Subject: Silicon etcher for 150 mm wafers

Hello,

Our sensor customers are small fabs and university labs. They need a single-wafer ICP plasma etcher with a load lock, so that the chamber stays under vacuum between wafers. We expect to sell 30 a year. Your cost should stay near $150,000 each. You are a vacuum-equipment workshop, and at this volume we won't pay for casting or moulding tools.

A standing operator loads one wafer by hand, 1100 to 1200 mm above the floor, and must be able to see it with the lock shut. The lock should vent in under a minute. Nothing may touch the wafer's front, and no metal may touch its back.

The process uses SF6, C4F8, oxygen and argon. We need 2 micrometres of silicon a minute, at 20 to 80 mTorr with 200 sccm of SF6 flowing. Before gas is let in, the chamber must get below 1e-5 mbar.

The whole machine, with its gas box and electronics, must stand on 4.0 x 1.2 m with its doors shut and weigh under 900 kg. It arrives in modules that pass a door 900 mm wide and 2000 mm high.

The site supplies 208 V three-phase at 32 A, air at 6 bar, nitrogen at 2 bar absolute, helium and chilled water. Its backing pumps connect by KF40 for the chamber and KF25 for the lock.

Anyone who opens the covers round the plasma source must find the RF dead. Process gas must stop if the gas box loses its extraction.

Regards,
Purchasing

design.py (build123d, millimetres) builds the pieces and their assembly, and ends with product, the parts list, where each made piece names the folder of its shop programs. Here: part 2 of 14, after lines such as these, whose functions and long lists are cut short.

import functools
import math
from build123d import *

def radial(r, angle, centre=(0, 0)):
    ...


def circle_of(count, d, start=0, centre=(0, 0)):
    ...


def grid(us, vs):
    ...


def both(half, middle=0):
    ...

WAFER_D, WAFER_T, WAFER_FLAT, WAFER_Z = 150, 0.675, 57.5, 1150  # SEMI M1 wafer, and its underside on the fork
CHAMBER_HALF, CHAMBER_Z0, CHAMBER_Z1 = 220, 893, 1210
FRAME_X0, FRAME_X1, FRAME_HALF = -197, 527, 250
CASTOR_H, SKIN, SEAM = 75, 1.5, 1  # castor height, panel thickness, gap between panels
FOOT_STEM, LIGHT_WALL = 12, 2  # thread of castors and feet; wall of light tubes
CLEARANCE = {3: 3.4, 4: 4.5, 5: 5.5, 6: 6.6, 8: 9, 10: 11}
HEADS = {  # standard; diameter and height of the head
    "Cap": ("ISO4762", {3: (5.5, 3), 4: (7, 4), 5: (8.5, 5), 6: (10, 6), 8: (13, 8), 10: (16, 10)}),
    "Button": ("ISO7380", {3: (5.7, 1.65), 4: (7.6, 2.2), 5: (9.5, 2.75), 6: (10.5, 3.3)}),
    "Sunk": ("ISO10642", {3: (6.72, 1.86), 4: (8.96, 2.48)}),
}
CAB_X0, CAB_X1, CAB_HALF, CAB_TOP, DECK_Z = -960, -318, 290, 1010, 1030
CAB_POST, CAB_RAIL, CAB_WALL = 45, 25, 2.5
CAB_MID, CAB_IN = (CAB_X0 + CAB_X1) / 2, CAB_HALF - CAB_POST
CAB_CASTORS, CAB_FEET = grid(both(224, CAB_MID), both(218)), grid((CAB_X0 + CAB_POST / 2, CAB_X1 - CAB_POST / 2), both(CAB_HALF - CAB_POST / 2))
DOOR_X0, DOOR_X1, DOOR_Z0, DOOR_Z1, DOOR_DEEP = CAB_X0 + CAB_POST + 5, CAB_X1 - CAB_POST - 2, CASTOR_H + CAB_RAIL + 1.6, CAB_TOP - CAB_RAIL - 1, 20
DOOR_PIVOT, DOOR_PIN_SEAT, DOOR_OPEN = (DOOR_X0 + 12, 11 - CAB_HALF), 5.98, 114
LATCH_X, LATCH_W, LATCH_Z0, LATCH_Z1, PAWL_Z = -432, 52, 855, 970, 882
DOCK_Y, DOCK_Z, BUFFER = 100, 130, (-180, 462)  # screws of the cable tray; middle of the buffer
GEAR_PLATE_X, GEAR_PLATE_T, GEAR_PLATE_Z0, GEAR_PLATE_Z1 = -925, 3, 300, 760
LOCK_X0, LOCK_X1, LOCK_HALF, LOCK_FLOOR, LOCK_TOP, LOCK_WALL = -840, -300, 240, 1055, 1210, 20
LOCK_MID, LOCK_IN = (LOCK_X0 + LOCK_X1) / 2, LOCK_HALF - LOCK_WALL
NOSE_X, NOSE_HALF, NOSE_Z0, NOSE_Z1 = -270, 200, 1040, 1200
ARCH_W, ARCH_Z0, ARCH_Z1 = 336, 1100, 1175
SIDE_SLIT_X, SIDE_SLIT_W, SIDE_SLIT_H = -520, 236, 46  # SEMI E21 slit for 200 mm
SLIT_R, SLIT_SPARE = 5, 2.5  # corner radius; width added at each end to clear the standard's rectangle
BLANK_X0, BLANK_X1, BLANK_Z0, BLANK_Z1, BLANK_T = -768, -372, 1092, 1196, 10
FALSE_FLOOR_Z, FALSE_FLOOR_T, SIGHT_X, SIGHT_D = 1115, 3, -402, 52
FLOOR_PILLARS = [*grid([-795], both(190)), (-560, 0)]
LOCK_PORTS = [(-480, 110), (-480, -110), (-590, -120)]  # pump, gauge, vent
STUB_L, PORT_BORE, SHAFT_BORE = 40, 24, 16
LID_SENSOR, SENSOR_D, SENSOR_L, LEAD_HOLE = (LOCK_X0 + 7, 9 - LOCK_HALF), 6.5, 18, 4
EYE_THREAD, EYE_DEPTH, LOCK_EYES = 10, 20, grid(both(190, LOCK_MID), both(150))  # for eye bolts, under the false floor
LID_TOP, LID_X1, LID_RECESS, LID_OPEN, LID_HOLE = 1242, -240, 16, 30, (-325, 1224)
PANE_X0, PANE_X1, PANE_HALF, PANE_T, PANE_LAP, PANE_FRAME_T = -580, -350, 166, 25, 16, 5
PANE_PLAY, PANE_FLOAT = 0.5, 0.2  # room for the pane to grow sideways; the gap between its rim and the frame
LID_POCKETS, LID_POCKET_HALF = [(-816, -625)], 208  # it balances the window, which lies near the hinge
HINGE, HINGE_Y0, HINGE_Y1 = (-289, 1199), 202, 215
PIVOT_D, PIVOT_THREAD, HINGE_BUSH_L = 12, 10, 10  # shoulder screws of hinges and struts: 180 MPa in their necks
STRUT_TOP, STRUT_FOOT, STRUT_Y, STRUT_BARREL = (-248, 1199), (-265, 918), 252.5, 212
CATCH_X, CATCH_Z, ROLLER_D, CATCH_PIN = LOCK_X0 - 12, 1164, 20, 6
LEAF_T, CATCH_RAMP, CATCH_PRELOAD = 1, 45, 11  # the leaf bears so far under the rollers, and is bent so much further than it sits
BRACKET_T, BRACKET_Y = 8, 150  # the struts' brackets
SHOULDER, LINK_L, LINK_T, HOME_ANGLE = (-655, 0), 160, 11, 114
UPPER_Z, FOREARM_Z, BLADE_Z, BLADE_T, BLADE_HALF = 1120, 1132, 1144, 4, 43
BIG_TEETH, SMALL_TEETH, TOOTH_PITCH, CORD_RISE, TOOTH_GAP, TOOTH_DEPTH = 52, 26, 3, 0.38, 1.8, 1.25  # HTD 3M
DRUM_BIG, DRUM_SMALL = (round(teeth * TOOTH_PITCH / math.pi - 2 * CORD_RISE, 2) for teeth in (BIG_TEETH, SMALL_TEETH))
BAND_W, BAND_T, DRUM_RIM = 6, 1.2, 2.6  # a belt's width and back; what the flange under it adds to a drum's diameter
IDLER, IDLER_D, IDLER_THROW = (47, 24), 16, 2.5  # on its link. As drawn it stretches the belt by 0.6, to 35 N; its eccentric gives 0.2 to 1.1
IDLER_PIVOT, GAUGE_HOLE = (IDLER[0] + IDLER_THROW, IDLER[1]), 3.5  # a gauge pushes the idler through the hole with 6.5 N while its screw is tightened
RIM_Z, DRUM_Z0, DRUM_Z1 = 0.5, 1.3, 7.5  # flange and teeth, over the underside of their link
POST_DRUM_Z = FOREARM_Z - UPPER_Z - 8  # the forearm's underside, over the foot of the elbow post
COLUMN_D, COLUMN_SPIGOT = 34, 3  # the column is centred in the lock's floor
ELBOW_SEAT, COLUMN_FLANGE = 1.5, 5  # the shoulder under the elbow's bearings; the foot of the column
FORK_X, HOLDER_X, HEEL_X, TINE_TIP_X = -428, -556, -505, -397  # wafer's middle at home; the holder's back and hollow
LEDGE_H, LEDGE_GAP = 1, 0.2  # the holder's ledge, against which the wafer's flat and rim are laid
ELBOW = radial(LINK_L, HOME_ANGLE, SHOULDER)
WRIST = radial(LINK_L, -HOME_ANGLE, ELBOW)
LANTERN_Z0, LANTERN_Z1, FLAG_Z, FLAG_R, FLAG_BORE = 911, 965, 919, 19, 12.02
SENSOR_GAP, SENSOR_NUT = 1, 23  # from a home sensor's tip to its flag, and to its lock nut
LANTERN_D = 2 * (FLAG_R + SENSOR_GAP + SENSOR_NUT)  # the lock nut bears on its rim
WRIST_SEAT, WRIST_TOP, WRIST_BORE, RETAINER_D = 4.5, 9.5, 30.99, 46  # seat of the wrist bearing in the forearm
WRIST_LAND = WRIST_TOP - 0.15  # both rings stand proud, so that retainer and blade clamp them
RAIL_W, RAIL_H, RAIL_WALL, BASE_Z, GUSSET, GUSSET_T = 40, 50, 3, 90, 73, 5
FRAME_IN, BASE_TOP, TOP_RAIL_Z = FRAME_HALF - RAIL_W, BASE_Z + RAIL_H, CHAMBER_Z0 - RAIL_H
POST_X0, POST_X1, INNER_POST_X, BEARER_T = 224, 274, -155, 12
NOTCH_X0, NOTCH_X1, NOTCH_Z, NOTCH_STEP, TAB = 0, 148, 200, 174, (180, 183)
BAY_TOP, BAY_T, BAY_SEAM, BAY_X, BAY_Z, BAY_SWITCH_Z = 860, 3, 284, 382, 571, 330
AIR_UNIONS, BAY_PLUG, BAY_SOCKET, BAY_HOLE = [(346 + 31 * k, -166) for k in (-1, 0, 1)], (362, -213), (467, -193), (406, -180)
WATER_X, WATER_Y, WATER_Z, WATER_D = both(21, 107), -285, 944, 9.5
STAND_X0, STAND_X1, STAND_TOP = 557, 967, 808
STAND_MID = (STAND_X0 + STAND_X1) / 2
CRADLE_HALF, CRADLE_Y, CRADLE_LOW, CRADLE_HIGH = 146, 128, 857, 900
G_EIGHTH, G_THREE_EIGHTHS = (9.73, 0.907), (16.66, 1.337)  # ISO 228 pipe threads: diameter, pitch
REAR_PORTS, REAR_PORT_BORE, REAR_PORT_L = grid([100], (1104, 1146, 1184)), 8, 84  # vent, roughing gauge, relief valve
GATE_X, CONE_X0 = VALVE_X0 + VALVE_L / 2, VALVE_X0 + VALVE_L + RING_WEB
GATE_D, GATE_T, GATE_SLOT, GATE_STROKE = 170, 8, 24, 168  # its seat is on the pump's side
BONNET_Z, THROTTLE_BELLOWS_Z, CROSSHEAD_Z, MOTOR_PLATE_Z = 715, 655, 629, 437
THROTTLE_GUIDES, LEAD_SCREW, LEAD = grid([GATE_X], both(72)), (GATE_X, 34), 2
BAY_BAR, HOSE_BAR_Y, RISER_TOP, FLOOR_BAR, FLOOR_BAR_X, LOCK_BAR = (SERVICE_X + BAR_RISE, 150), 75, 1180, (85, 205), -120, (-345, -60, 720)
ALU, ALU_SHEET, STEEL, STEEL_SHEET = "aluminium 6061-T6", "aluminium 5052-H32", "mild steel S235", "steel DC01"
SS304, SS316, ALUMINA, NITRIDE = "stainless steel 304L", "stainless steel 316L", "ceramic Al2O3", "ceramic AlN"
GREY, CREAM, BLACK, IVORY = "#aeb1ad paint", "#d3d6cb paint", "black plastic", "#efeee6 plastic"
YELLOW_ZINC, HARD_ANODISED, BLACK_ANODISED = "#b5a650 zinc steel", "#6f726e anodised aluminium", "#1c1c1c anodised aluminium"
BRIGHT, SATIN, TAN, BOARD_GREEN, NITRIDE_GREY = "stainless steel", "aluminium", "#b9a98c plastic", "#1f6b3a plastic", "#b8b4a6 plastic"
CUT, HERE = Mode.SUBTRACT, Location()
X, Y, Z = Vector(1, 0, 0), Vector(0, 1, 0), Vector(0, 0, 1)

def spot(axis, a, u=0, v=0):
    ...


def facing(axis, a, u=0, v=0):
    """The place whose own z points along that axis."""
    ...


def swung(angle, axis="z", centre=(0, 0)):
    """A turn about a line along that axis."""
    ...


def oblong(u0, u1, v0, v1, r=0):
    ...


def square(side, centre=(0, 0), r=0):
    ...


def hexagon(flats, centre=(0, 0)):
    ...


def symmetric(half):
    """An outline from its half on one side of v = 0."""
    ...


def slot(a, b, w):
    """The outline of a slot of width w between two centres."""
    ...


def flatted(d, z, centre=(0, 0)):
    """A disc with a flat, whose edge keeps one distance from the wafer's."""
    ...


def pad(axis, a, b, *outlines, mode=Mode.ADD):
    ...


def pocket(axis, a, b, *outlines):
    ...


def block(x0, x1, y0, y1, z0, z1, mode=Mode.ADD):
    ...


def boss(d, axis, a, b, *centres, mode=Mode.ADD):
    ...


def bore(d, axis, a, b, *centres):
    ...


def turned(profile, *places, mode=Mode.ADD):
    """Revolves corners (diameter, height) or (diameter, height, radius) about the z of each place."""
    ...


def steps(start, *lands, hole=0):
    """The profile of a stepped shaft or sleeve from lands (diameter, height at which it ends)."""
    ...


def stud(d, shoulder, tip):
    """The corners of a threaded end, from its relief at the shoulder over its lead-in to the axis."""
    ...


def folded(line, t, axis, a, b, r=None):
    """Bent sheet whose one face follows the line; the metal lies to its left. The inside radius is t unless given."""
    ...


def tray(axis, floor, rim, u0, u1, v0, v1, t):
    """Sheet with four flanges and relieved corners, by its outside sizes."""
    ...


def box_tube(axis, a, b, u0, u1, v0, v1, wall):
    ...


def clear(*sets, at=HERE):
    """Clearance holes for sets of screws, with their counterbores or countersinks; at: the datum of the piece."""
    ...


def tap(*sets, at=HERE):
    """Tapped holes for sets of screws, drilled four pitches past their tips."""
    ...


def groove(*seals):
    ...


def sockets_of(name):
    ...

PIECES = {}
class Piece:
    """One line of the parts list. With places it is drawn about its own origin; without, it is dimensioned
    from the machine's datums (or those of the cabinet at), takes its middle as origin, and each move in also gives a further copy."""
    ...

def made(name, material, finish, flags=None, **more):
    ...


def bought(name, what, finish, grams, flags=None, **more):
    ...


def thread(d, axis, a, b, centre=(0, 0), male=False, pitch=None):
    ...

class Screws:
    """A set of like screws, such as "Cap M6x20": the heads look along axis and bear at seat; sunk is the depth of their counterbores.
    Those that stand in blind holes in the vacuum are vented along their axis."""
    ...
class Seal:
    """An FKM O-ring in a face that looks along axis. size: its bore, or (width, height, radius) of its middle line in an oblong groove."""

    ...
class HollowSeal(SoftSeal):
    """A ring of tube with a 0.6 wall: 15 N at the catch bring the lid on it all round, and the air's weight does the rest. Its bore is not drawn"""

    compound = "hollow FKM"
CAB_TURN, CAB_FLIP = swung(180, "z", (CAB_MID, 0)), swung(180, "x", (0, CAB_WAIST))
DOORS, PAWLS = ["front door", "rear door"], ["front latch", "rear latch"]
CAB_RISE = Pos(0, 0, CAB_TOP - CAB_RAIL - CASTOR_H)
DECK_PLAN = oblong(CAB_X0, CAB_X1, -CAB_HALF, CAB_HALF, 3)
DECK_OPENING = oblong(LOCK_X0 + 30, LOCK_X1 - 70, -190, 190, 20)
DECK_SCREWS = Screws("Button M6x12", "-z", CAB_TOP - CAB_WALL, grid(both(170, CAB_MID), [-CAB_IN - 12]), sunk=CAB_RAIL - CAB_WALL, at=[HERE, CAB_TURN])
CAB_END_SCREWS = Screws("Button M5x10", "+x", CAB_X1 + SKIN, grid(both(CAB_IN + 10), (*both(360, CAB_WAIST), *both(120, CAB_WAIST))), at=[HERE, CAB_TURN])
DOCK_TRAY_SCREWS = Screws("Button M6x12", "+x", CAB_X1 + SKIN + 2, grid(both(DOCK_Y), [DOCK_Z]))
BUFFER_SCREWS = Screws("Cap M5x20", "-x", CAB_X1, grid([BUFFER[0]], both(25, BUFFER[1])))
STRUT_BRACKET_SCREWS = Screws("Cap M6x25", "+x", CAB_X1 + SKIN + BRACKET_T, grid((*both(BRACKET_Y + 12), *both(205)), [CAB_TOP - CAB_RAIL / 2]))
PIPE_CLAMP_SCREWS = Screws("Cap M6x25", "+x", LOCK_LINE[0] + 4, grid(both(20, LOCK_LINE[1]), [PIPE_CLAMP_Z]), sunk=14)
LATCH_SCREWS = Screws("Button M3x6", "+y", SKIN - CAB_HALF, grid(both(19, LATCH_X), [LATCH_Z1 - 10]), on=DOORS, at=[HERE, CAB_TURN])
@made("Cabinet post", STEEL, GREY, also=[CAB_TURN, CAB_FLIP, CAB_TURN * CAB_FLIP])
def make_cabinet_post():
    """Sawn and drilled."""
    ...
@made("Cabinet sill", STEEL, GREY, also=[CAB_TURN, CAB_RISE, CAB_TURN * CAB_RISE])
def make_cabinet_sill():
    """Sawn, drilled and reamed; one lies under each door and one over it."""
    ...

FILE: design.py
@made("Cabinet cross rail", STEEL, GREY, also=[CAB_RISE.inverse(), CAB_TURN, CAB_TURN * CAB_RISE.inverse(), Pos(0, 0, DOCK_Z + CAB_RAIL / 2 - CAB_TOP)])
def make_cabinet_cross_rail():
    """Sawn, and drilled in one jig for strut brackets and cable tray."""
    with BuildPart() as p:
        box_tube("y", -CAB_IN, CAB_IN, CAB_X1 - CAB_POST, CAB_X1, CAB_TOP - CAB_RAIL, CAB_TOP, CAB_WALL)
        tap(STRUT_BRACKET_SCREWS)
        bore(6, "x", CAB_X1 - CAB_WALL, CAB_X1, *grid(both(DOCK_Y), [CAB_TOP - CAB_RAIL / 2]))
    return p.part


@made("Castor bearer", STEEL, GREY, also=[CAB_TURN])
def make_castor_bearer():
    """Sawn flat bar, tapped M12."""
    with BuildPart() as p:
        block(*both(30, CAB_CASTORS[0][0]), -CAB_IN, CAB_IN, CASTOR_H, CASTOR_H + 12)
        bore(FOOT_STEM, "z", CASTOR_H, CASTOR_H + 12, *CAB_CASTORS[:2])
    return p.part


@made("Deck", ALU, GREY)
def make_deck():
    """Milled plate."""
    with BuildPart() as p:
        pad("z", CAB_TOP, DECK_Z, DECK_PLAN)
        pocket("z", CAB_TOP, DECK_Z, DECK_OPENING)
        bore(2 * LEAD_HOLE, "z", CAB_TOP, DECK_Z, LID_SENSOR)
        tap(DECK_SCREWS)
        clear(LOCK_SCREWS)
    return p.part


@made("Cabinet end panel", STEEL_SHEET, GREY, also=[CAB_TURN])
def make_cabinet_end_panel():
    """Laser-cut."""
    with BuildPart() as p:
        pad("x", CAB_X1, CAB_X1 + SKIN, oblong(*both(CAB_IN + 20), CASTOR_H + 5, CAB_TOP, 2))
        pocket("x", CAB_X1, CAB_X1 + SKIN, *(oblong(-70, 70, z, z + 50, 10) for z in (DOCK_Z + 40, LOCK_BAR[2] - 25)))  # ways for cables
        clear(CAB_END_SCREWS, DOCK_TRAY_SCREWS, BUFFER_SCREWS, STRUT_BRACKET_SCREWS)
    return p.part


@made("Dock buffer", "acetal (POM)", IVORY)
def make_dock_buffer():
    """Milled."""
    with BuildPart() as p:
        pad("x", CAB_X1 + SKIN, CAB_X1 + 40, oblong(*both(20, BUFFER[0]), *both(38, BUFFER[1]), 4))
        tap(BUFFER_SCREWS)
    return p.part


@made("Cabinet door", STEEL_SHEET, CREAM, also=[CAB_TURN], on=DOORS)
def make_cabinet_door():
    """Laser-cut and folded."""
    with BuildPart() as p:
        tray("y", -CAB_HALF, DOOR_DEEP - CAB_HALF, DOOR_X0, DOOR_X1, DOOR_Z0, DOOR_Z1, SKIN)
        pocket("y", -CAB_HALF, SKIN - CAB_HALF, oblong(*both(17.5, LATCH_X), LATCH_Z0 + 10, LATCH_Z1 - 18, 2))
        bore(6.3, "z", DOOR_Z0, DOOR_Z1, DOOR_PIVOT)
        clear(LATCH_SCREWS)
    return p.part


@made("Door stile", STEEL, CREAM, also=[CAB_TURN], on=DOORS)
def make_door_stile():
    """Sawn bar, drilled at both ends; it stiffens the door's hinge edge"""
    z0, z1 = DOOR_Z0 + 2 * SKIN, DOOR_Z1 - 2 * SKIN
    with BuildPart() as p:
        block(DOOR_X0 + 2 * SKIN, DOOR_X0 + 2 * SKIN + 25, SKIN - CAB_HALF, SKIN + 15 - CAB_HALF, z0, z1)
        for end, floor in ((z0, z0 + 12), (z1, z1 - 12)):
            bore(6.3, "z", end, floor, DOOR_PIVOT)
    return p.part


@made("Gear plate", STEEL, GREY)
def make_gear_plate():
    """Laser-cut and tapped; welded between the end posts, it carries the foreline and the lock's board"""
    with BuildPart() as p:
        block(GEAR_PLATE_X - GEAR_PLATE_T, GEAR_PLATE_X, -CAB_IN, CAB_IN, GEAR_PLATE_Z0, GEAR_PLATE_Z1)
        tap(PIPE_CLAMP_SCREWS, TEE_SCREWS)
        post_holes()
        earth_holes()
    return p.part


@Piece("Dowel pin", {"bought": "ISO2338 6x40"}, places=[*(turn * Pos(*DOOR_PIVOT, z) for z in (CASTOR_H, CAB_TOP - 40) for turn in (HERE, CAB_TURN)), facing("y", -20, CATCH_X, CATCH_Z)])
def make_dowel_pin():
    """The doors turn on four, and the lid's catch rollers on the fifth."""
    with BuildPart() as p:
        boss(CATCH_PIN, "z", 0, 40)
    return p.part


@Piece("Door washer", {"bought": "NYLON M6"}, places=[turn * Pos(*DOOR_PIVOT, CASTOR_H + CAB_RAIL) for turn in (HERE, CAB_TURN)])
def make_door_washer():
    with BuildPart() as p:
        turned(steps(0, (12, 1.6), hole=6.4))
    return p.part


LATCH_UNIT = "flush quarter-turn door latch 52 x 115"


@bought("Door latch", LATCH_UNIT, BLACK, 110, also=[CAB_TURN], on=DOORS, takes=[LATCH_SCREWS])
def make_door_latch():
    left, right = both(LATCH_W / 2, LATCH_X)
    with BuildPart() as p:
        pad("y", -CAB_HALF - 8, -CAB_HALF, [(left, LATCH_Z0, 25), (right, LATCH_Z0, 25), (right, LATCH_Z1, 3), (left, LATCH_Z1, 3)])
        pad("y", -CAB_HALF, 22 - CAB_HALF, oblong(*both(17, LATCH_X), LATCH_Z0 + 10.5, LATCH_Z1 - 18.5, 2))
        pocket("y", -CAB_HALF - 8, -CAB_HALF - 6, oblong(*both(14, LATCH_X), PAWL_Z + 22, LATCH_Z1 - 18, 3))
        turned(steps(-22, (10.1, 3), (34.2, 8)), facing("-y", -CAB_HALF, LATCH_X, PAWL_Z), mode=CUT)
        tap(LATCH_SCREWS)
    return p.part


@bought("Door knob", LATCH_UNIT, BLACK, 35, also=[CAB_TURN], on=PAWLS, threads=[thread(8, "y", 0.1 - CAB_IN, 7 - CAB_IN, (LATCH_X, PAWL_Z), male=True)])
def make_door_knob():
    with BuildPart() as p:
        turned(steps(-CAB_POST - 7, (8, -CAB_POST - 0.1), (14, -22.05), (10, 3), (34, 8)), facing("-y", -CAB_HALF, LATCH_X, PAWL_Z))
    return p.part


@bought("Door pawl", LATCH_UNIT, "zinc steel", 45, also=[CAB_TURN], on=PAWLS, threads=[thread(8, "y", 0.1 - CAB_IN, 7 - CAB_IN, (LATCH_X, PAWL_Z))])
def make_door_pawl():
    with BuildPart() as p:
        pad("y", 0.1 - CAB_IN, 3 - CAB_IN, oblong(LATCH_X - 10, DOOR_X1 + 14, *both(10, PAWL_Z), 4))
        pad("y", 3 - CAB_IN, 7 - CAB_IN, hexagon(13, (LATCH_X, PAWL_Z)))
        bore(8, "y", -CAB_IN, 7 - CAB_IN, (LATCH_X, PAWL_Z))
    return p.part


# ---- Load lock

LOCK_TURN = swung(180, "z", (LOCK_MID, 0))
LOCK_PORT_PLACES = [facing("-z", DECK_Z, *c) * Rot(0, 0, turn) for c, turn in zip(LOCK_PORTS, (0, -90, -90))]
LOCK_SCREWS = Screws("Cap M10x35", "-z", CAB_TOP, grid(both(185, LOCK_MID), both(LOCK_HALF - 12)))
BLANK_SCREWS = Screws("Button M6x12", "-y", -LOCK_HALF - 4, grid((BLANK_X0 + 13, BLANK_X1 - 13), (BLANK_Z0 + 10, BLANK_Z1 - 10)), sunk=6, at=[HERE, LOCK_TURN])
DOCK_SCREWS = Screws("Cap M6x25", "+x", NOSE_X + 13, grid(both(NOSE_HALF - 8), (NOSE_Z0 + 20, NOSE_Z1 - 20)))
HINGE_SCREWS = Screws("Cap M6x25", "+x", LOCK_X1 + 10, grid(both(226), (1140, 1162)), sunk=20)
LUG_SCREWS = Screws("Cap M6x25", "+z", LID_TOP - 17, grid((-274, -261), both(227.5)), sunk=17, on="lid")
CATCH_SCREWS = Screws("Cap M5x20", "-x", LOCK_X0 - 12, grid(both(27), [CATCH_Z]), sunk=6)
LEAF_SCREWS = Screws("Button M4x8", "-x", LOCK_X0 - LEAF_T, grid(both(7), [LID_TOP - 10]), on="lid")
PANE_SCREWS = Screws("Sunk M4x12", "+z", LID_TOP + PANE_FRAME_T, grid((PANE_X0 - 10, (PANE_X0 + PANE_X1) / 2, PANE_X1 + 10), both(PANE_HALF + PANE_LAP + 8)), on="lid", vented=True)
FALSE_FLOOR_SCREWS = Screws("Sunk M3x8", "+z", FALSE_FLOOR_Z + FALSE_FLOOR_T, FLOOR_PILLARS, vented=True)
COLUMN_SCREWS = Screws("Cap M4x12", "+z", LOCK_FLOOR + COLUMN_FLANGE, circle_of(4, 61, 0, SHOULDER), vented=True)
FEEDTHROUGH_SCREWS = Screws("Cap M5x20", "-z", DECK_Z - 10, circle_of(4, 58, 45, SHOULDER))
PANE_Z = LID_TOP + PANE_FRAME_T - PANE_T
LOCK_PLAN, LOCK_ROOM = oblong(LOCK_X0, LOCK_X1, -LOCK_HALF, LOCK_HALF, 3), oblong(LOCK_X0 + LOCK_WALL, LOCK_X1 - LOCK_WALL, -LOCK_IN, LOCK_IN, 18)
ARCH = [(-ARCH_W / 2, ARCH_Z0, 8), (ARCH_W / 2, ARCH_Z0, 8), (ARCH_W / 2, ARCH_Z1, 45), (-ARCH_W / 2, ARCH_Z1, 45)]
LID_PLAN = symmetric([(LOCK_X0, -LOCK_HALF, 3), (LID_X1, -LOCK_HALF, 3), (LID_X1, -HINGE_Y0, 3), (LOCK_X1 + 4, -HINGE_Y0, 12)])
LID_HOLLOWS = [symmetric([(x0, -LID_POCKET_HALF, 18), (x1, -LID_POCKET_HALF, 18), (x1, -16, 12), (x1 - 26, -16, 12)]) for x0, x1 in LID_POCKETS]
SIDE_SLIT = oblong(*both(SIDE_SLIT_W / 2 + SLIT_SPARE, SIDE_SLIT_X), *both(SIDE_SLIT_H / 2, WAFER_Z), SLIT_R)
LID_SEAL = HollowSeal((LOCK_X1 - LOCK_X0 - 22, 2 * LOCK_HALF - 24, 26), 4, "+z", LOCK_TOP, (LOCK_MID, 0))
PANE_SEAL = Seal((PANE_X1 - PANE_X0 + PANE_LAP, 2 * PANE_HALF + PANE_LAP, 38), 3, "+z", PANE_Z, ((PANE_X0 + PANE_X1) / 2, 0), on="lid")
BLANK_SEALS = Seal((SIDE_SLIT_W + 14, SIDE_SLIT_H + 14, 14), 3, "-y", -LOCK_HALF, (SIDE_SLIT_X, WAFER_Z), at=[HERE, swung(180, "z", (SIDE_SLIT_X, 0))])
NOSE_SEAL = Seal((ARCH_W + 18, NOSE_Z1 - NOSE_Z0 - 20, 18), 4, "+x", NOSE_X, (0, (NOSE_Z0 + NOSE_Z1) / 2))
FEEDTHROUGH_SEAL = Seal(28, 3, "-z", DECK_Z, SHOULDER)


@made("Lock body", ALU, SATIN, threads=[thread(6, "z", LOCK_FLOOR, LOCK_FLOOR - 11, c) for c in FLOOR_PILLARS])
def make_lock_body():
    """Milled from billet; the way for the lid sensor's lead is gun-drilled."""
    with BuildPart() as p:
        pad("z", DECK_Z, LOCK_TOP, LOCK_PLAN)
        block(LOCK_X1, NOSE_X, -NOSE_HALF, NOSE_HALF, NOSE_Z0, NOSE_Z1)
        pocket("z", LOCK_FLOOR, LOCK_TOP, LOCK_ROOM)
        pocket("x", LOCK_X1 - LOCK_WALL, NOSE_X, ARCH)
        pocket("y", -LOCK_HALF, LOCK_HALF, SIDE_SLIT)
        bore(PORT_BORE, "z", DECK_Z, LOCK_FLOOR, LOCK_PORTS[0])
        turned(steps(DECK_Z - LOCK_FLOOR, (REAR_PORT_BORE, -12), (G_EIGHTH[0], 0)), *LOCK_PORT_PLACES[1:], mode=CUT)
        turned(steps(DECK_Z, (SHAFT_BORE, LOCK_FLOOR - COLUMN_SPIGOT - 0.5), (COLUMN_D, LOCK_FLOOR)), Pos(*SHOULDER), mode=CUT)
        bore(6, "z", LOCK_FLOOR - 14, LOCK_FLOOR, *FLOOR_PILLARS)
        bore(EYE_THREAD, "z", LOCK_FLOOR - EYE_DEPTH, LOCK_FLOOR, *LOCK_EYES)
        turned(steps(DECK_Z, (LEAD_HOLE, LOCK_TOP - SENSOR_L - 0.5), (SENSOR_D + 0.1, LOCK_TOP)), Pos(*LID_SENSOR), mode=CUT)
        groove(LID_SEAL, BLANK_SEALS, NOSE_SEAL, FEEDTHROUGH_SEAL)
        tap(LOCK_SCREWS, BLANK_SCREWS, DOCK_SCREWS, HINGE_SCREWS, CATCH_SCREWS, COLUMN_SCREWS, FEEDTHROUGH_SCREWS, STUB_SCREWS)
    return p.part


@bought("Lid sensor", "inductive proximity switch 6.5 x 18, 24 V 0.3 W", BLACK, 6)
def make_lid_sensor():
    with BuildPart() as p:
        turned(steps(-SENSOR_L - 6, (3, -SENSOR_L), (SENSOR_D, 0)), Pos(*LID_SENSOR, LOCK_TOP - 0.5))
    return p.part


@made("Port blank", ALU, SATIN, also=[LOCK_TURN])
def make_port_blank():
    """Milled."""
    with BuildPart() as p:
        block(BLANK_X0, BLANK_X1, -LOCK_HALF - BLANK_T, -LOCK_HALF, BLANK_Z0, BLANK_Z1)
        chamfer(p.faces().sort_by(Axis.Y)[0].edges(), 2)
        clear(BLANK_SCREWS)
    return p.part


@made("Floor pillar", SS304, BRIGHT, places=[Pos(*c, LOCK_FLOOR) for c in FLOOR_PILLARS], threads=[thread(6, "z", 0, -9, male=True)])
def make_floor_pillar():
    """Turned"""
    high = FALSE_FLOOR_Z - LOCK_FLOOR
    with BuildPart() as p:
        turned([(0, high), (12, high), (12, 0), *stud(6, 0, -9)])
        bore(3, "z", high - 9, high)
    return p.part


@made("False floor", SS304, BRIGHT)
def make_false_floor():
    """Laser-cut and countersunk; the lock is pumped round its edge."""
    z0, z1 = FALSE_FLOOR_Z, FALSE_FLOOR_Z + FALSE_FLOOR_T
    with BuildPart() as p:
        pad("z", z0, z1, oblong(LOCK_X0 + LOCK_WALL + 4, LOCK_X1 - LOCK_WALL - 1, *both(LOCK_IN - 5), 18))
        bore(SIGHT_D, "z", z0, z1, (SIGHT_X, 0), SHOULDER)
        clear(FALSE_FLOOR_SCREWS)
    return p.part


@made("Lock lid", ALU, SATIN, on="lid")
def make_lock_lid():
    """Milled from plate; notched between its ears to swing past the source shield."""
    with BuildPart() as p:
        pad("z", LOCK_TOP, LID_TOP, LID_PLAN)
        pocket("z", LOCK_TOP, LOCK_TOP + LID_RECESS, *LID_HOLLOWS)
        pocket("z", LOCK_TOP, LID_TOP, pane_outline(0))
        pocket("z", PANE_Z, LID_TOP, pane_outline(PANE_LAP + PANE_PLAY))
        bore(6, "y", -LOCK_HALF, 12 - LOCK_HALF, LID_HOLE)
        groove(PANE_SEAL)
        clear(LUG_SCREWS)
        tap(PANE_SCREWS, LEAF_SCREWS, HANDLE_SCREWS)
    return p.part


def pane_outline(out):
    return oblong(PANE_X0 - out, PANE_X1 + out, *both(PANE_HALF + out), 30 + out)


@made("Lid pane", "acrylic", "clear", on="lid")
def make_lid_pane():
    """Milled from cast sheet, its rim to thickness. It follows the lid's sag, and the air stresses it to 5 of its 70 MPa; the lock is only roughed, so its outgassing is harmless."""
    with BuildPart() as p:
        pad("z", PANE_Z, LID_TOP - PANE_FLOAT, pane_outline(PANE_LAP))
        pad("z", PANE_Z, PANE_Z + PANE_T, pane_outline(6 - PANE_PLAY))
    return p.part


@made("Pane frame", ALU, SATIN, on="lid")
def make_pane_frame():
    """Milled; it seats on the lid, and only keeps the pane from lifting."""
    with BuildPart() as p:
        pad("z", LID_TOP, LID_TOP + PANE_FRAME_T, oblong(PANE_X0 - 26, PANE_X1 + 26, *both(PANE_HALF + 2 * PANE_LAP), 6))
        pocket("z", LID_TOP, LID_TOP + PANE_FRAME_T, pane_outline(6))
        clear(PANE_SCREWS)
    return p.part


@made("Hinge block", SS304, BRIGHT)
def make_hinge_block():
    """Milled; the lug comes down on its slope when the lid is open."""
    heel, front, top = radial(9, -90 - LID_OPEN, HINGE), HINGE[0] + 9, HINGE[1] + 9
    crest, root, toe = (radial(run, -LID_OPEN, heel) for run in (3, (front - heel[0]) / math.cos(math.radians(LID_OPEN)), 26))
    foot = [(LOCK_X1, 1128), (toe[0], 1128), toe]
    with BuildPart() as p:
        pad("y", 2 - LOCK_HALF, -HINGE_Y1, [*foot, crest, (LOCK_X1, crest[1])])
        pad("y", -HINGE_Y1, -HINGE_Y0, [*foot, (*root, 7), (front, top, 9), (LOCK_X1, top, 9)])
        bore(PIVOT_THREAD, "y", -HINGE_Y1, -HINGE_Y0, HINGE)
        clear(HINGE_SCREWS)
    return p.part


@made("Hinge block mirrored", SS304, BRIGHT)
def make_hinge_block_mirrored():
    """Milled."""
    with BuildPart() as p:
        mirror(PIECES["Hinge block"].draw(), Plane.XZ)
    return p.part


@made("Hinge lug", SS304, BRIGHT, also=[Pos(0, LOCK_HALF + HINGE_Y1, 0)], on="lid")
def make_hinge_lug():
    """Milled and reamed; its tail takes the strut."""
    y0, y1 = 0.2 - LOCK_HALF, -HINGE_Y1 - 0.2
    with BuildPart() as p:
        pad("y", y0, y1, [(HINGE[0] - 9, HINGE[1] - 9, 9), (LID_X1, HINGE[1] - 9, 8), (LID_X1, LOCK_TOP), (HINGE[0] - 9, LOCK_TOP)])
        bore(PIVOT_D + 2, "y", y0, y1, HINGE)
        bore(PIVOT_THREAD, "y", y0, y1, STRUT_TOP)
        tap(LUG_SCREWS)
    return p.part


def pivots(centre, y):
    return [facing("-y", -y, *centre), facing("+y", y, *centre)]


@bought("Hinge bush", "wrapped bronze bush 12 x 14 x 10", "bronze", 3, places=pivots(HINGE, HINGE_Y1 + 0.2), on="lid")
def make_hinge_bush():
    """It bears at the root of its screw."""
    with BuildPart() as p:
        turned(steps(0, (PIVOT_D + 2, HINGE_BUSH_L), hole=PIVOT_D + 0.05))
    return p.part


@bought("Shoulder screw", "shoulder screw 12 x 25, M10 x 13", BRIGHT, 46, threads=[thread(PIVOT_THREAD, "z", 0, -13, male=True)], on=["frame"] * 4 + ["lid"] * 2,
        places=[*pivots(HINGE, HINGE_Y1), *pivots(STRUT_FOOT, LOCK_HALF), *pivots(STRUT_TOP, LOCK_HALF - 0.2)])
def make_shoulder_screw():
    with BuildPart() as p:
        turned(steps(-13, (PIVOT_THREAD, 0), (PIVOT_D, 25), (18, 34)))
        pocket("z", 30, 34, hexagon(6))
    return p.part


@made("Strut bracket", STEEL, YELLOW_ZINC)
def make_strut_bracket():
    """Laser-cut, folded, tapped, zinc plated yellow."""
    with BuildPart() as p:
        folded([(CAB_X1 + SKIN, -BRACKET_Y), (CAB_X1 + SKIN, -LOCK_HALF), (STRUT_FOOT[0] + 11, -LOCK_HALF)], BRACKET_T, "z", STRUT_FOOT[1] - 18, DECK_Z - 2, 1.5 * BRACKET_T)
        bore(PIVOT_THREAD, "y", -LOCK_HALF, BRACKET_T - LOCK_HALF, STRUT_FOOT)
        clear(STRUT_BRACKET_SCREWS)
    return p.part


@made("Strut bracket mirrored", STEEL, YELLOW_ZINC)
def make_strut_bracket_mirrored():
    """Laser-cut, folded, tapped, zinc plated yellow."""
    with BuildPart() as p:
        mirror(PIECES["Strut bracket"].draw(), Plane.XZ)
    return p.part


STRUT_L = math.dist(STRUT_TOP, STRUT_FOOT)
STRUT_STROKE = STRUT_L - math.dist(radial(STRUT_TOP[0] - HINGE[0], -LID_OPEN, HINGE), STRUT_FOOT)
STRUT_WAY = (spot("y", 0, *STRUT_TOP) - spot("y", 0, *STRUT_FOOT)).normalized()
STRUT_PLACES = [Location(Plane(spot("y", y, *STRUT_FOOT), x_dir=Y, z_dir=STRUT_WAY)) for y in both(STRUT_Y)]
STRUTS, STRUT_RODS, STRUT_UNIT = ["front strut", "rear strut"], ["front strut rod", "rear strut rod"], "traction gas spring 8/22, 600 N"


@bought("Strut barrel", STRUT_UNIT, BRIGHT, 260, places=STRUT_PLACES, on=STRUTS)
def make_strut_barrel():
    with BuildPart() as p:
        turned([(0, 5), (12, 5), (12, 24), (22, 24, 3), (22, STRUT_BARREL, 3), (0, STRUT_BARREL)])
        boss(20, "x", -12, 12)
        bore(PIVOT_D + 0.1, "x", -12, 12)
        turned(steps(STRUT_BARREL - 35 - STRUT_STROKE, (18, STRUT_BARREL - 15), (8.1, STRUT_BARREL)), mode=CUT)
    return p.part


@bought("Strut rod", STRUT_UNIT, "chrome", 70, places=STRUT_PLACES, on=STRUT_RODS)
def make_strut_rod():
    with BuildPart() as p:
        turned(steps(STRUT_BARREL - 30, (17.9, STRUT_BARREL - 20), (8, STRUT_L - 5)))
        boss(20, "x", -12, 12, (0, STRUT_L))
        bore(PIVOT_D + 0.1, "x", -12, 12, (0, STRUT_L))
    return p.part


@made("Catch block", ALU, SATIN)
def make_catch_block():
    """Milled and reamed."""
    low, high = both(10, CATCH_Z)
    with BuildPart() as p:
        pad("x", LOCK_X0 - 18, LOCK_X0, [(35, low), (35, high), (-48, high), (-48, 1090), (-38, 1090), (-38, low, 4.5)])
        block(LOCK_X0 - 18, LOCK_X0 - 1.5, -15, 15, low, high, CUT)
        bore(CATCH_PIN - 0.02, "y", -25, 25, (CATCH_X, CATCH_Z))
        bore(CATCH_PIN + 0.3, "y", 25, 35, (CATCH_X, CATCH_Z))
        clear(CATCH_SCREWS)
    return p.part


@made("Catch roller", SS304, BRIGHT, places=[facing("y", y, CATCH_X, CATCH_Z) for y in (-14.7, 0.2)])
def make_catch_roller():
    """Turned."""
    with BuildPart() as p:
        turned(steps(0, (ROLLER_D, 14.5), hole=CATCH_PIN + 0.1))
        chamfer(p.edges().filter_by(GeomType.CIRCLE).group_by(SortBy.RADIUS)[-1], 0.6)
    return p.part


@made("Catch leaf", "stainless spring steel 301", BRIGHT, {"flexible": True}, on="lid")
def make_catch_leaf():
    """Laser-cut and bent; it hooks in under the rollers and holds 30 N, against the 9 N with which the struts lift the shut lid"""
    crest, touch = CATCH_X - ROLLER_D / 2, radial(ROLLER_D / 2, 180 + CATCH_RAMP, (CATCH_X, CATCH_Z))
    nose, knee = (radial(run, CATCH_RAMP - 90, touch) for run in (4.5, -10))
    with BuildPart() as p:
        folded([(crest - 11, CATCH_Z - 32), nose, knee, (knee[0], LOCK_TOP - 6), (LOCK_X0, LOCK_TOP + 10), (LOCK_X0, LID_TOP - 2)], LEAF_T, "y", -14, 14, r=4)
        clear(LEAF_SCREWS)
    return p.part


# ---- Transfer arm

UPPER_PLACE, FOREARM_PLACE = Pos(*SHOULDER, UPPER_Z) * Rot(0, 0, HOME_ANGLE), Pos(*WRIST, FOREARM_Z) * Rot(0, 0, 180 - HOME_ANGLE)
SHOULDER_SCREW = Screws("Sunk M4x12", "+z", UPPER_Z + LINK_T, [SHOULDER], on="arm", vented=True)
ELBOW_SCREW = Screws("Cap M3x12", "+z", FOREARM_Z + LINK_T + 3, [ELBOW], on="elbow")
RETAINER_SCREWS = Screws("Sunk M3x8", "+z", WRIST_TOP + 2, circle_of(3, 37), on="elbow", at=[FOREARM_PLACE], vented=True)
IDLER_SCREWS = Screws("Sunk M3x8", "+z", LINK_T, [IDLER_PIVOT], on=["arm", "elbow"], at=[UPPER_PLACE, FOREARM_PLACE], vented=True)
BLADE_SCREWS = Screws("Sunk M4x12", "+z", BLADE_Z + BLADE_T, circle_of(3, 12, 0, WRIST), on="wrist", vented=True)
HOLDER_SCREWS = Screws("Sunk M3x8", "+z", WAFER_Z + 3, grid([HOLDER_X + 10], both(29)), on="wrist", vented=True)
TINE_SCREWS = Screws("Button M3x6", "-z", WAFER_Z - 2, [*grid([-514], both(20)), *grid([-508], both(42))], on="wrist")
LANTERN_SCREWS = Screws("Cap M4x16", "-z", LANTERN_Z1 - 6, circle_of(4, 34, 0, SHOULDER))
FLAG_SCREW = Screws("Cap M3x12", "+x", SHOULDER[0] + 18, [(SHOULDER[1], FLAG_Z)], on="arm")  # its tip bears on the shaft
ARM_MOTOR_SCREWS = Screws("Cap M5x20", "-z", LANTERN_Z0 - 6, circle_of(4, 66.7, 45, SHOULDER))  # NEMA 23
FEEDTHROUGH_UNIT, ARM_MOTOR_UNIT = "ferrofluid rotary feedthrough, 12 mm shaft", "NEMA 23 stepper motor 24 V 2 A with 20:1 planetary gearbox"


@bought("Feedthrough", FEEDTHROUGH_UNIT, BRIGHT, 850, takes=[LANTERN_SCREWS])
def make_feedthrough():
    with BuildPart() as p:
        turned(steps(LANTERN_Z1, (44, DECK_Z - 10), (70, DECK_Z), (SHAFT_BORE - 0.04, DECK_Z + 4), hole=12.1), Pos(*SHOULDER))  # its pilot centres it under the column
        bore(20.1, "z", LANTERN_Z1 + 10, DECK_Z - 10, SHOULDER)
        clear(FEEDTHROUGH_SCREWS)
        tap(LANTERN_SCREWS)
    return p.part


@bought("Feedthrough shaft", FEEDTHROUGH_UNIT, BRIGHT, 230, places=[UPPER_PLACE * Pos(0, 0, -UPPER_Z)], on="arm", threads=[thread(4, "z", UPPER_Z + 5.8, UPPER_Z - 4)])
def make_feedthrough_shaft():
    with BuildPart() as p:
        turned(steps(LANTERN_Z1 - 22, (12, LANTERN_Z1 + 10.05), (20, DECK_Z - 10.05), (12, UPPER_Z + 5.8)))
        pocket("z", UPPER_Z + 3, UPPER_Z + 6, oblong(-7, 7, 3, 7), oblong(-7, 7, -7, -3))  # driving tenon
        bore(4, "z", UPPER_Z - 5, UPPER_Z + 6)
    return p.part

@made("Motor lantern", ALU, SATIN)
def make_motor_lantern():
    """Turned and drilled"""
    with BuildPart() as p:
        turned([(44, LANTERN_Z0), (LANTERN_D, LANTERN_Z0), (LANTERN_D, LANTERN_Z0 + 16), (52, LANTERN_Z0 + 16), (52, LANTERN_Z1), (SHAFT_BORE, LANTERN_Z1), (SHAFT_BORE, LANTERN_Z1 - 6), (44, LANTERN_Z1 - 6)], Pos(*SHOULDER))
        bore(22, "y", -30, 30, (SHOULDER[0], LANTERN_Z1 - 20))  # for the coupling's key
        bore(8, "x", SHOULDER[0] - LANTERN_D / 2, SHOULDER[0], (SHOULDER[1], FLAG_Z))
        clear(LANTERN_SCREWS)
        tap(ARM_MOTOR_SCREWS)
    return p.part


@made("Arm flag", "free-cutting steel 11SMnPb30", "zinc steel", places=[Pos(*SHOULDER, FLAG_Z)], on="arm")
def make_arm_flag():
    """Milled and reamed; its lobe faces the sensor when the arm is home"""
    with BuildPart() as p:
        pad("z", -4, 4, symmetric([(-FLAG_R, -3, 1), (-6, -12, 8), (12, -12, 8)]))
        bore(FLAG_BORE, "z", -4, 4)
        bore(3, "x", 0, 12)
    return p.part


@bought("Home sensor", "inductive proximity switch M8 x 1 x 40, 24 V 0.3 W", BRIGHT, 14, threads=[thread(8, "z", 0, -34, male=True, pitch=1)],
        places=[facing("+x", SHOULDER[0] - FLAG_R - SENSOR_GAP, SHOULDER[1], FLAG_Z), Pos(GATE_X, -LEAD_SCREW[1], CROSSHEAD_Z - GATE_STROKE - SENSOR_GAP)])
def make_home_sensor():
    with BuildPart() as p:
        turned(steps(-40, (6.5, -34), (8, 0)))
        pad("z", -SENSOR_NUT - 4, -SENSOR_NUT, hexagon(13))
    return p.part


@bought("Arm coupling", "bellows clamp coupling 25 x 30, bores 12", SATIN, 35, on="arm")
def make_arm_coupling():
    with BuildPart() as p:
        turned(steps(LANTERN_Z1 - 39, (25, LANTERN_Z1 - 9), hole=12), Pos(*SHOULDER))
    return p.part


@bought("Arm motor", ARM_MOTOR_UNIT, BLACK, 1500)
def make_arm_motor():
    with BuildPart() as p:
        pad("z", LANTERN_Z0 - 6, LANTERN_Z0, square(60, SHOULDER, 5))
        boss(56, "z", LANTERN_Z0 - 66, LANTERN_Z0 - 6, SHOULDER)
        pad("z", LANTERN_Z0 - 122, LANTERN_Z0 - 66, square(57, SHOULDER, 12))
        turned(steps(LANTERN_Z0 - 30, (20.1, LANTERN_Z0 - 10), (12.1, LANTERN_Z0)), Pos(*SHOULDER), mode=CUT)
        clear(ARM_MOTOR_SCREWS)
        sockets_of("Arm motor")
    return p.part


@bought("Arm motor shaft", ARM_MOTOR_UNIT, BRIGHT, 80, on="arm")
def make_arm_motor_shaft():
    with BuildPart() as p:
        turned(steps(LANTERN_Z0 - 29.95, (20, LANTERN_Z0 - 10.05), (12, LANTERN_Z0 + 28)), Pos(*SHOULDER))
    return p.part


def tooth_gaps(d, teeth, z0, z1, centre=(0, 0)):
    root = d / 2 - TOOTH_DEPTH + TOOTH_GAP / 2
    pocket("z", z0, z1, *(slot(radial(root, angle, centre), radial(d / 2 + 1, angle, centre), TOOTH_GAP) for angle in (360 * k / teeth for k in range(teeth))))


@made("Shoulder column", ALU, SATIN)
def make_shoulder_column():
    """Turned, drilled, its teeth milled; its head is the standing drum"""
    with BuildPart() as p:
        turned(steps(LOCK_FLOOR - COLUMN_SPIGOT, (COLUMN_D - 0.03, LOCK_FLOOR), (72, LOCK_FLOOR + COLUMN_FLANGE), (COLUMN_D, UPPER_Z + RIM_Z),
                     (DRUM_BIG + DRUM_RIM, UPPER_Z + DRUM_Z0), (DRUM_BIG, UPPER_Z + DRUM_Z1), hole=24), Pos(*SHOULDER))
        tooth_gaps(DRUM_BIG, BIG_TEETH, UPPER_Z + DRUM_Z0, UPPER_Z + DRUM_Z1, SHOULDER)
        clear(COLUMN_SCREWS)
    return p.part


def link_face(out, z, *more):
    """The outline of a band round the big drum at the origin and the small one a link away, widened by out.
    more: further wheels (centre, radius) on its way back; one that presses on its back has a negative radius."""
    wheels = [((0, 0), DRUM_BIG / 2 + out), ((LINK_L, 0), DRUM_SMALL / 2 + out), *more]
    leaves = [math.degrees(math.atan2(b[1] - a[1], b[0] - a[0]) - math.acos((r - s) / math.dist(a, b))) for (a, r), (b, s) in zip(wheels, wheels[1:] + wheels[:1])]
    arcs = [[(*radial(r, on + (off - on) % math.copysign(360, r) * k / 2, centre), z) for k in range(3)] for (centre, r), on, off in zip(wheels, leaves[-1:] + leaves, leaves)]
    return Face(Wire([edge for arc, following in zip(arcs, arcs[1:] + arcs[:1]) for edge in (Edge.make_three_point_arc(*arc), Edge.make_line(arc[2], following[0]))]))


def link_shell():
    """The band runs in a channel round a solid core, which bears the twist of the overhanging fork."""
    root, tip, waist, sweep_d = DRUM_BIG / 2 + 4, LINK_L - DRUM_SMALL / 2 - 2, DRUM_SMALL / 2 - 4, IDLER_D + 2 * IDLER_THROW + 1
    extrude(link_face(5, 0, (IDLER_PIVOT, sweep_d / 2 + 3)), LINK_T, dir=Z)
    extrude(link_face(2, 0), LINK_T - 3, dir=Z, mode=CUT)
    bore(sweep_d, "z", 0, LINK_T - 3, IDLER_PIVOT)
    pad("z", 0, LINK_T, [(root, 7 - DRUM_BIG / 2, 3), (tip, -waist, 3), (tip, waist, 3), (IDLER[0], waist + 1.5, 20), (root, DRUM_BIG / 2 - 10, 3)])
    bore(GAUGE_HOLE, "y", IDLER[1], IDLER[1] + sweep_d, (IDLER_PIVOT[0], (DRUM_Z0 + DRUM_Z1) / 2))
    clear(IDLER_SCREWS, at=UPPER_PLACE)


@made("Upper arm", ALU, SATIN, places=[UPPER_PLACE], on="arm")
def make_upper_arm():
    """Milled."""
    with BuildPart() as p:
        link_shell()
        boss(22, "z", 3, LINK_T)
        pocket("z", 3, 6, oblong(-9, 9, -3.01, 3.01, 2.2))
        bore(20, "z", 0, LINK_T, (LINK_L, 0))
        with Locations((0, 0, LINK_T)):
            CounterSinkHole(CLEARANCE[4] / 2, HEADS["Sunk"][1][4][0] / 2, counter_sink_angle=90)
    return p.part


@made("Forearm", ALU, SATIN, places=[FOREARM_PLACE], on="elbow")
def make_forearm():
    """Milled and bored."""
    with BuildPart() as p:
        link_shell()
        boss(43, "z", 3.3, LINK_T)
        turned(steps(3.3, (28, WRIST_SEAT), (WRIST_BORE, WRIST_LAND), (RETAINER_D + 0.2, LINK_T)), mode=CUT)
        turned(steps(7.5, (10.5, LINK_T), (18, LINK_T + 3)), Pos(LINK_L, 0))
        pocket("z", 7.5, 10.5, oblong(*both(6, LINK_L), -2.51, 2.51, 2.2))
        clear(ELBOW_SCREW, at=FOREARM_PLACE)
        tap(RETAINER_SCREWS, at=FOREARM_PLACE)
    return p.part


@made("Wrist retainer", SS304, BRIGHT, places=[FOREARM_PLACE], on="elbow")
def make_wrist_retainer():
    """Turned and drilled; it clamps the outer ring of the wrist bearing"""
    with BuildPart() as p:
        turned(steps(WRIST_TOP, (RETAINER_D, WRIST_TOP + 2), hole=28))
        clear(RETAINER_SCREWS, at=FOREARM_PLACE)
    return p.part


@made("Elbow post", SS304, BRIGHT, places=[Pos(*ELBOW, UPPER_Z + 8)], on="arm")
def make_elbow_post():
    """Turned, its teeth milled: bearing housing and the forearm's standing drum"""
    with BuildPart() as p:
        turned(steps(0, (20.03, 3), (DRUM_SMALL + DRUM_RIM, POST_DRUM_Z + DRUM_Z0), (DRUM_SMALL, POST_DRUM_Z + DRUM_Z1)))
        turned(steps(0, (14.4, ELBOW_SEAT), (15.99, POST_DRUM_Z + DRUM_Z1)), mode=CUT)
        chamfer([edge for k in (0, -1) for edge in p.faces().sort_by(Axis.Z)[k].edges()], 0.3)
        tooth_gaps(DRUM_SMALL, SMALL_TEETH, POST_DRUM_Z + DRUM_Z0, POST_DRUM_Z + DRUM_Z1)
    return p.part


@made("Elbow drum", SS304, BRIGHT, places=[FOREARM_PLACE * Pos(LINK_L, 0, UPPER_Z - FOREARM_Z)], on="elbow")
def make_elbow_drum():
    """Turned, with milled teeth and tenon; its screw's hole is vented through"""
    with BuildPart() as p:
        turned(steps(RIM_Z, (DRUM_SMALL + DRUM_RIM, DRUM_Z0), (DRUM_SMALL, DRUM_Z1), (10.5, 8 + ELBOW_SEAT), (8, 22.3), hole=2.5))
        tooth_gaps(DRUM_SMALL, SMALL_TEETH, DRUM_Z0, DRUM_Z1)
        pocket("z", 19.5, 23, oblong(-5, 5, 2.5, 5), oblong(-5, 5, -5, -2.5))
        bore(3, "z", 12, 23)
    return p.part


ELBOW_BEARINGS = [Pos(*ELBOW, UPPER_Z + z) for z in (8 + ELBOW_SEAT, 13 + ELBOW_SEAT)]  # clamped ring on ring, they have no play
ELBOW_BEARING = "angular contact ball bearing 8 x 16 x 5, 25 degrees, of a back-to-back pair preloaded to 40 N, vacuum grease"


@bought("Elbow bearing outer", ELBOW_BEARING, BRIGHT, 3, places=ELBOW_BEARINGS, on="arm")
def make_elbow_bearing_outer():
    with BuildPart() as p:
        turned([(10.7, 0), (16, 0), (16, 5), (10.7, 5), (10.7, 3.5), (12.7, 2.5), (10.7, 1.5)])
    return p.part


@bought("Elbow bearing inner", ELBOW_BEARING, BRIGHT, 1.5, places=ELBOW_BEARINGS, on="elbow")
def make_elbow_bearing_inner():
    with BuildPart() as p:
        turned([(10.6, 0), (8, 0), (8, 5), (10.6, 5), (10.6, 3.5), (12.6, 2.5), (10.6, 1.5)])
    return p.part


WRIST_BEARING = "crossed roller ring 20 x 31 x 5, vacuum grease"


@bought("Wrist bearing outer", WRIST_BEARING, BRIGHT, 8, places=[Pos(*WRIST, FOREARM_Z + WRIST_SEAT)], on="elbow")
def make_wrist_bearing_outer():
    with BuildPart() as p:
        turned([(25.1, 0), (31, 0), (31, 5), (25.1, 5), (25.1, 3.5), (27.1, 2.5), (25.1, 1.5)])
    return p.part


@bought("Wrist bearing inner", WRIST_BEARING, BRIGHT, 7, places=[Pos(*WRIST, FOREARM_Z + WRIST_SEAT)], on="wrist")
def make_wrist_bearing_inner():
    with BuildPart() as p:
        turned([(25, 0), (20, 0), (20, 5), (25, 5), (25, 3.5), (27, 2.5), (25, 1.5)])
    return p.part


@made("Wrist drum", SS304, BRIGHT, on="wrist")
def make_wrist_drum():
    """Turned, drilled, its teeth milled"""
    rim = steps(RIM_Z, (DRUM_BIG + DRUM_RIM, DRUM_Z0), (DRUM_BIG, DRUM_Z1))[:-1]
    with BuildPart() as p:
        turned([*rim, (44, DRUM_Z1), (44, 2.8), (23, 2.8), (23, WRIST_SEAT), (20.01, WRIST_SEAT), (20.01, WRIST_LAND - 0.5), (19.5, WRIST_LAND), (0, WRIST_LAND)], Pos(*WRIST, FOREARM_Z))
        tooth_gaps(DRUM_BIG, BIG_TEETH, FOREARM_Z + DRUM_Z0, FOREARM_Z + DRUM_Z1, WRIST)
        tap(BLADE_SCREWS)
    return p.part


@bought("Drive band", "toothed belt HTD 438-3M-6, FKM with glass cords, for vacuum", "black rubber", 6, {"flexible": True, "material": "rubber FKM"},
        places=[UPPER_PLACE, FOREARM_PLACE], on=["arm", "elbow"])
def make_drive_band():
    with BuildPart() as p:
        extrude(link_face(BAND_T, DRUM_Z0 + 0.1, (IDLER, -IDLER_D / 2)), BAND_W, dir=Z)
        extrude(link_face(0, DRUM_Z0 + 0.1, (IDLER, -IDLER_D / 2 - BAND_T)), BAND_W, dir=Z, mode=CUT)
    return p.part


@bought("Belt idler", "ball-bearing idler roller 16 x 6.6 on an eccentric hub, tapped M3, vacuum grease", BRIGHT, 9, places=[UPPER_PLACE, FOREARM_PLACE], on=["arm", "elbow"],
        threads=[thread(3, "z", LINK_T - 3, 1, IDLER_PIVOT)])
def make_belt_idler():
    """Its screw clamps the hub under the link's roof"""
    with BuildPart() as p:
        turned(steps(1, (IDLER_D, DRUM_Z1 + 0.1), (11, LINK_T - 3)), Pos(*IDLER))
        bore(3, "z", 1, LINK_T - 3, IDLER_PIVOT)
    return p.part


@made("Blade", ALU, SATIN, on="wrist")
def make_blade():
    """Milled."""
    with BuildPart() as p:
        pad("z", BLADE_Z, BLADE_Z + BLADE_T, symmetric([(WRIST[0] - 24, -BLADE_HALF, 20), (HOLDER_X + 22, -BLADE_HALF, 3)]))
        boss(23, "z", FOREARM_Z + WRIST_TOP, BLADE_Z, WRIST)
        clear(BLADE_SCREWS)
        tap(HOLDER_SCREWS)
    return p.part


@made("Fork holder", SS316, "#6d6752 stainless steel", on="wrist")
def make_fork_holder():
    """Milled and polished."""
    with BuildPart() as p:
        pad("z", WAFER_Z - 2, WAFER_Z + 3, symmetric([(HOLDER_X, -BLADE_HALF), (HOLDER_X + 28, -66), (HEEL_X + 22, -66)]))
        bore(204, "z", WAFER_Z - 2, WAFER_Z + 3, (HEEL_X + 102, 0))
        block(HEEL_X - 2, HEEL_X + 14, -60, 60, WAFER_Z, WAFER_Z + LEDGE_H)
        extrude(flatted(WAFER_D + 2 * LEDGE_GAP, WAFER_Z, (FORK_X, 0)), LEDGE_H, dir=Z, mode=CUT)
        block(HEEL_X - 17, FORK_X, -66, 66, WAFER_Z - 2, WAFER_Z, CUT)
        clear(HOLDER_SCREWS)
        tap(TINE_SCREWS)
    return p.part


@made("Fork tine", ALUMINA, IVORY, also=[swung(180, "x", (0, WAFER_Z - 1))], on="wrist")
def make_fork_tine():
    """Tape-cast, fired and ground."""
    with BuildPart() as p:
        pad("z", WAFER_Z - 2, WAFER_Z, [(HEEL_X - 17, 9), (HEEL_X, 9), (-455, 31, 10), (TINE_TIP_X, 31, 2), (TINE_TIP_X, 38, 2), (-450, 50, 80), (HEEL_X + 22, 64), (HEEL_X - 17, 64)])
        clear(TINE_SCREWS)
    return p.part


# ---- Process frame and pump stand

STAND_TURN, STAND_RISE = swung(180, "z", (STAND_MID, 0)), Pos(0, 0, STAND_TOP - BASE_TOP)
ACROSS = Pos(0, FRAME_HALF + FRAME_IN, 0)
PANEL_HOLES = [(-144, CHAMBER_Z0 - 12), (190, CHAMBER_Z0 - 12), (-144, BASE_TOP + 10), TAB]
PANEL_SCREWS = [Screws("Button M5x10", side, y, PANEL_HOLES) for side, y in zip(("-y", "+y"), both(FRAME_HALF))]
END_PANEL_SCREWS = Screws("Button M5x10", "-x", INNER_POST_X - SKIN, grid(both(FRAME_HALF - SKIN - RAIL_W / 2), (200, 780)))
BAY_FLIP = swung(180, "x", (0, BAY_Z))
BAY_SCREWS = Screws("Button M5x10", "-y", -FRAME_HALF, [*grid([BAY_X], both(278, BAY_Z)), *grid(both(96, BAY_X), (*both(205, BAY_Z), BAY_Z))], at=[HERE, BAY_FLIP])
BAY_END_SCREWS = Screws("Button M5x10", "+x", FRAME_X1, grid(both(FRAME_IN - 14), (BASE_TOP + 22, BAY_SEAM - 14, *both(110, BAY_Z))))
TRAY_SCREWS = Screws("Button M6x12", "-x", FRAME_X0 - 2, grid(both(DOCK_Y), [DOCK_Z]))
TIE_SCREWS = Screws("Button M6x12", "-y", -FRAME_HALF - 4, [*grid([470], both(12, BASE_Z + RAIL_H / 2)), *grid((614, 640), [113])])
REAR_TIE_SCREWS = Screws("Button M6x12", "+y", FRAME_HALF + 4, [(s.position.X, s.position.Z) for s in TIE_SCREWS.places])
CHAMBER_BOLTS = Screws("Cap M10x35", "-z", CHAMBER_Z0 - BEARER_T, grid(both(132), both(160)))
CRADLE_SCREWS = Screws("Button M6x12", "+z", STAND_TOP + 3, grid(both(CRADLE_HALF - 14, STAND_MID), both(185)))
BAY_PLUG_SCREWS = Screws("Button M3x6", "+z", BAY_TOP + 1.5, [(x, c[1]) for c in (BAY_PLUG, BAY_SOCKET) for x in both(16.5, c[0])])
WATER_BRACKET_SCREWS = Screws("Button M3x6", "+y", -FRAME_HALF, grid(both(32, sum(WATER_X) / 2), [WATER_Z - 22]))


def mitred_rail(x0, x1, z):
    """A front rail whose ends are cut at 45 degrees for the frame's bevelled corners."""
    box_tube("x", x0, x1, -FRAME_HALF, -FRAME_IN, z, z + RAIL_H, RAIL_WALL)
    pocket("z", z, z + RAIL_H, *([(x, -FRAME_IN), (x, -FRAME_HALF), (x + back, -FRAME_HALF)] for x, back in ((x0, RAIL_W), (x1, -RAIL_W))))


@made("Base rail", STEEL, GREY, also=[swung(180, "x", (0, BASE_Z + RAIL_H / 2))])
def make_base_rail():
    """Sawn and drilled."""
    with BuildPart() as p:
        mitred_rail(FRAME_X0, FRAME_X1, BASE_Z)
        bore(6, "y", -FRAME_HALF, RAIL_WALL - FRAME_HALF, (20, 127), (8, 103), (324, 127), (312, 103))
        tap(TIE_SCREWS)
    return p.part
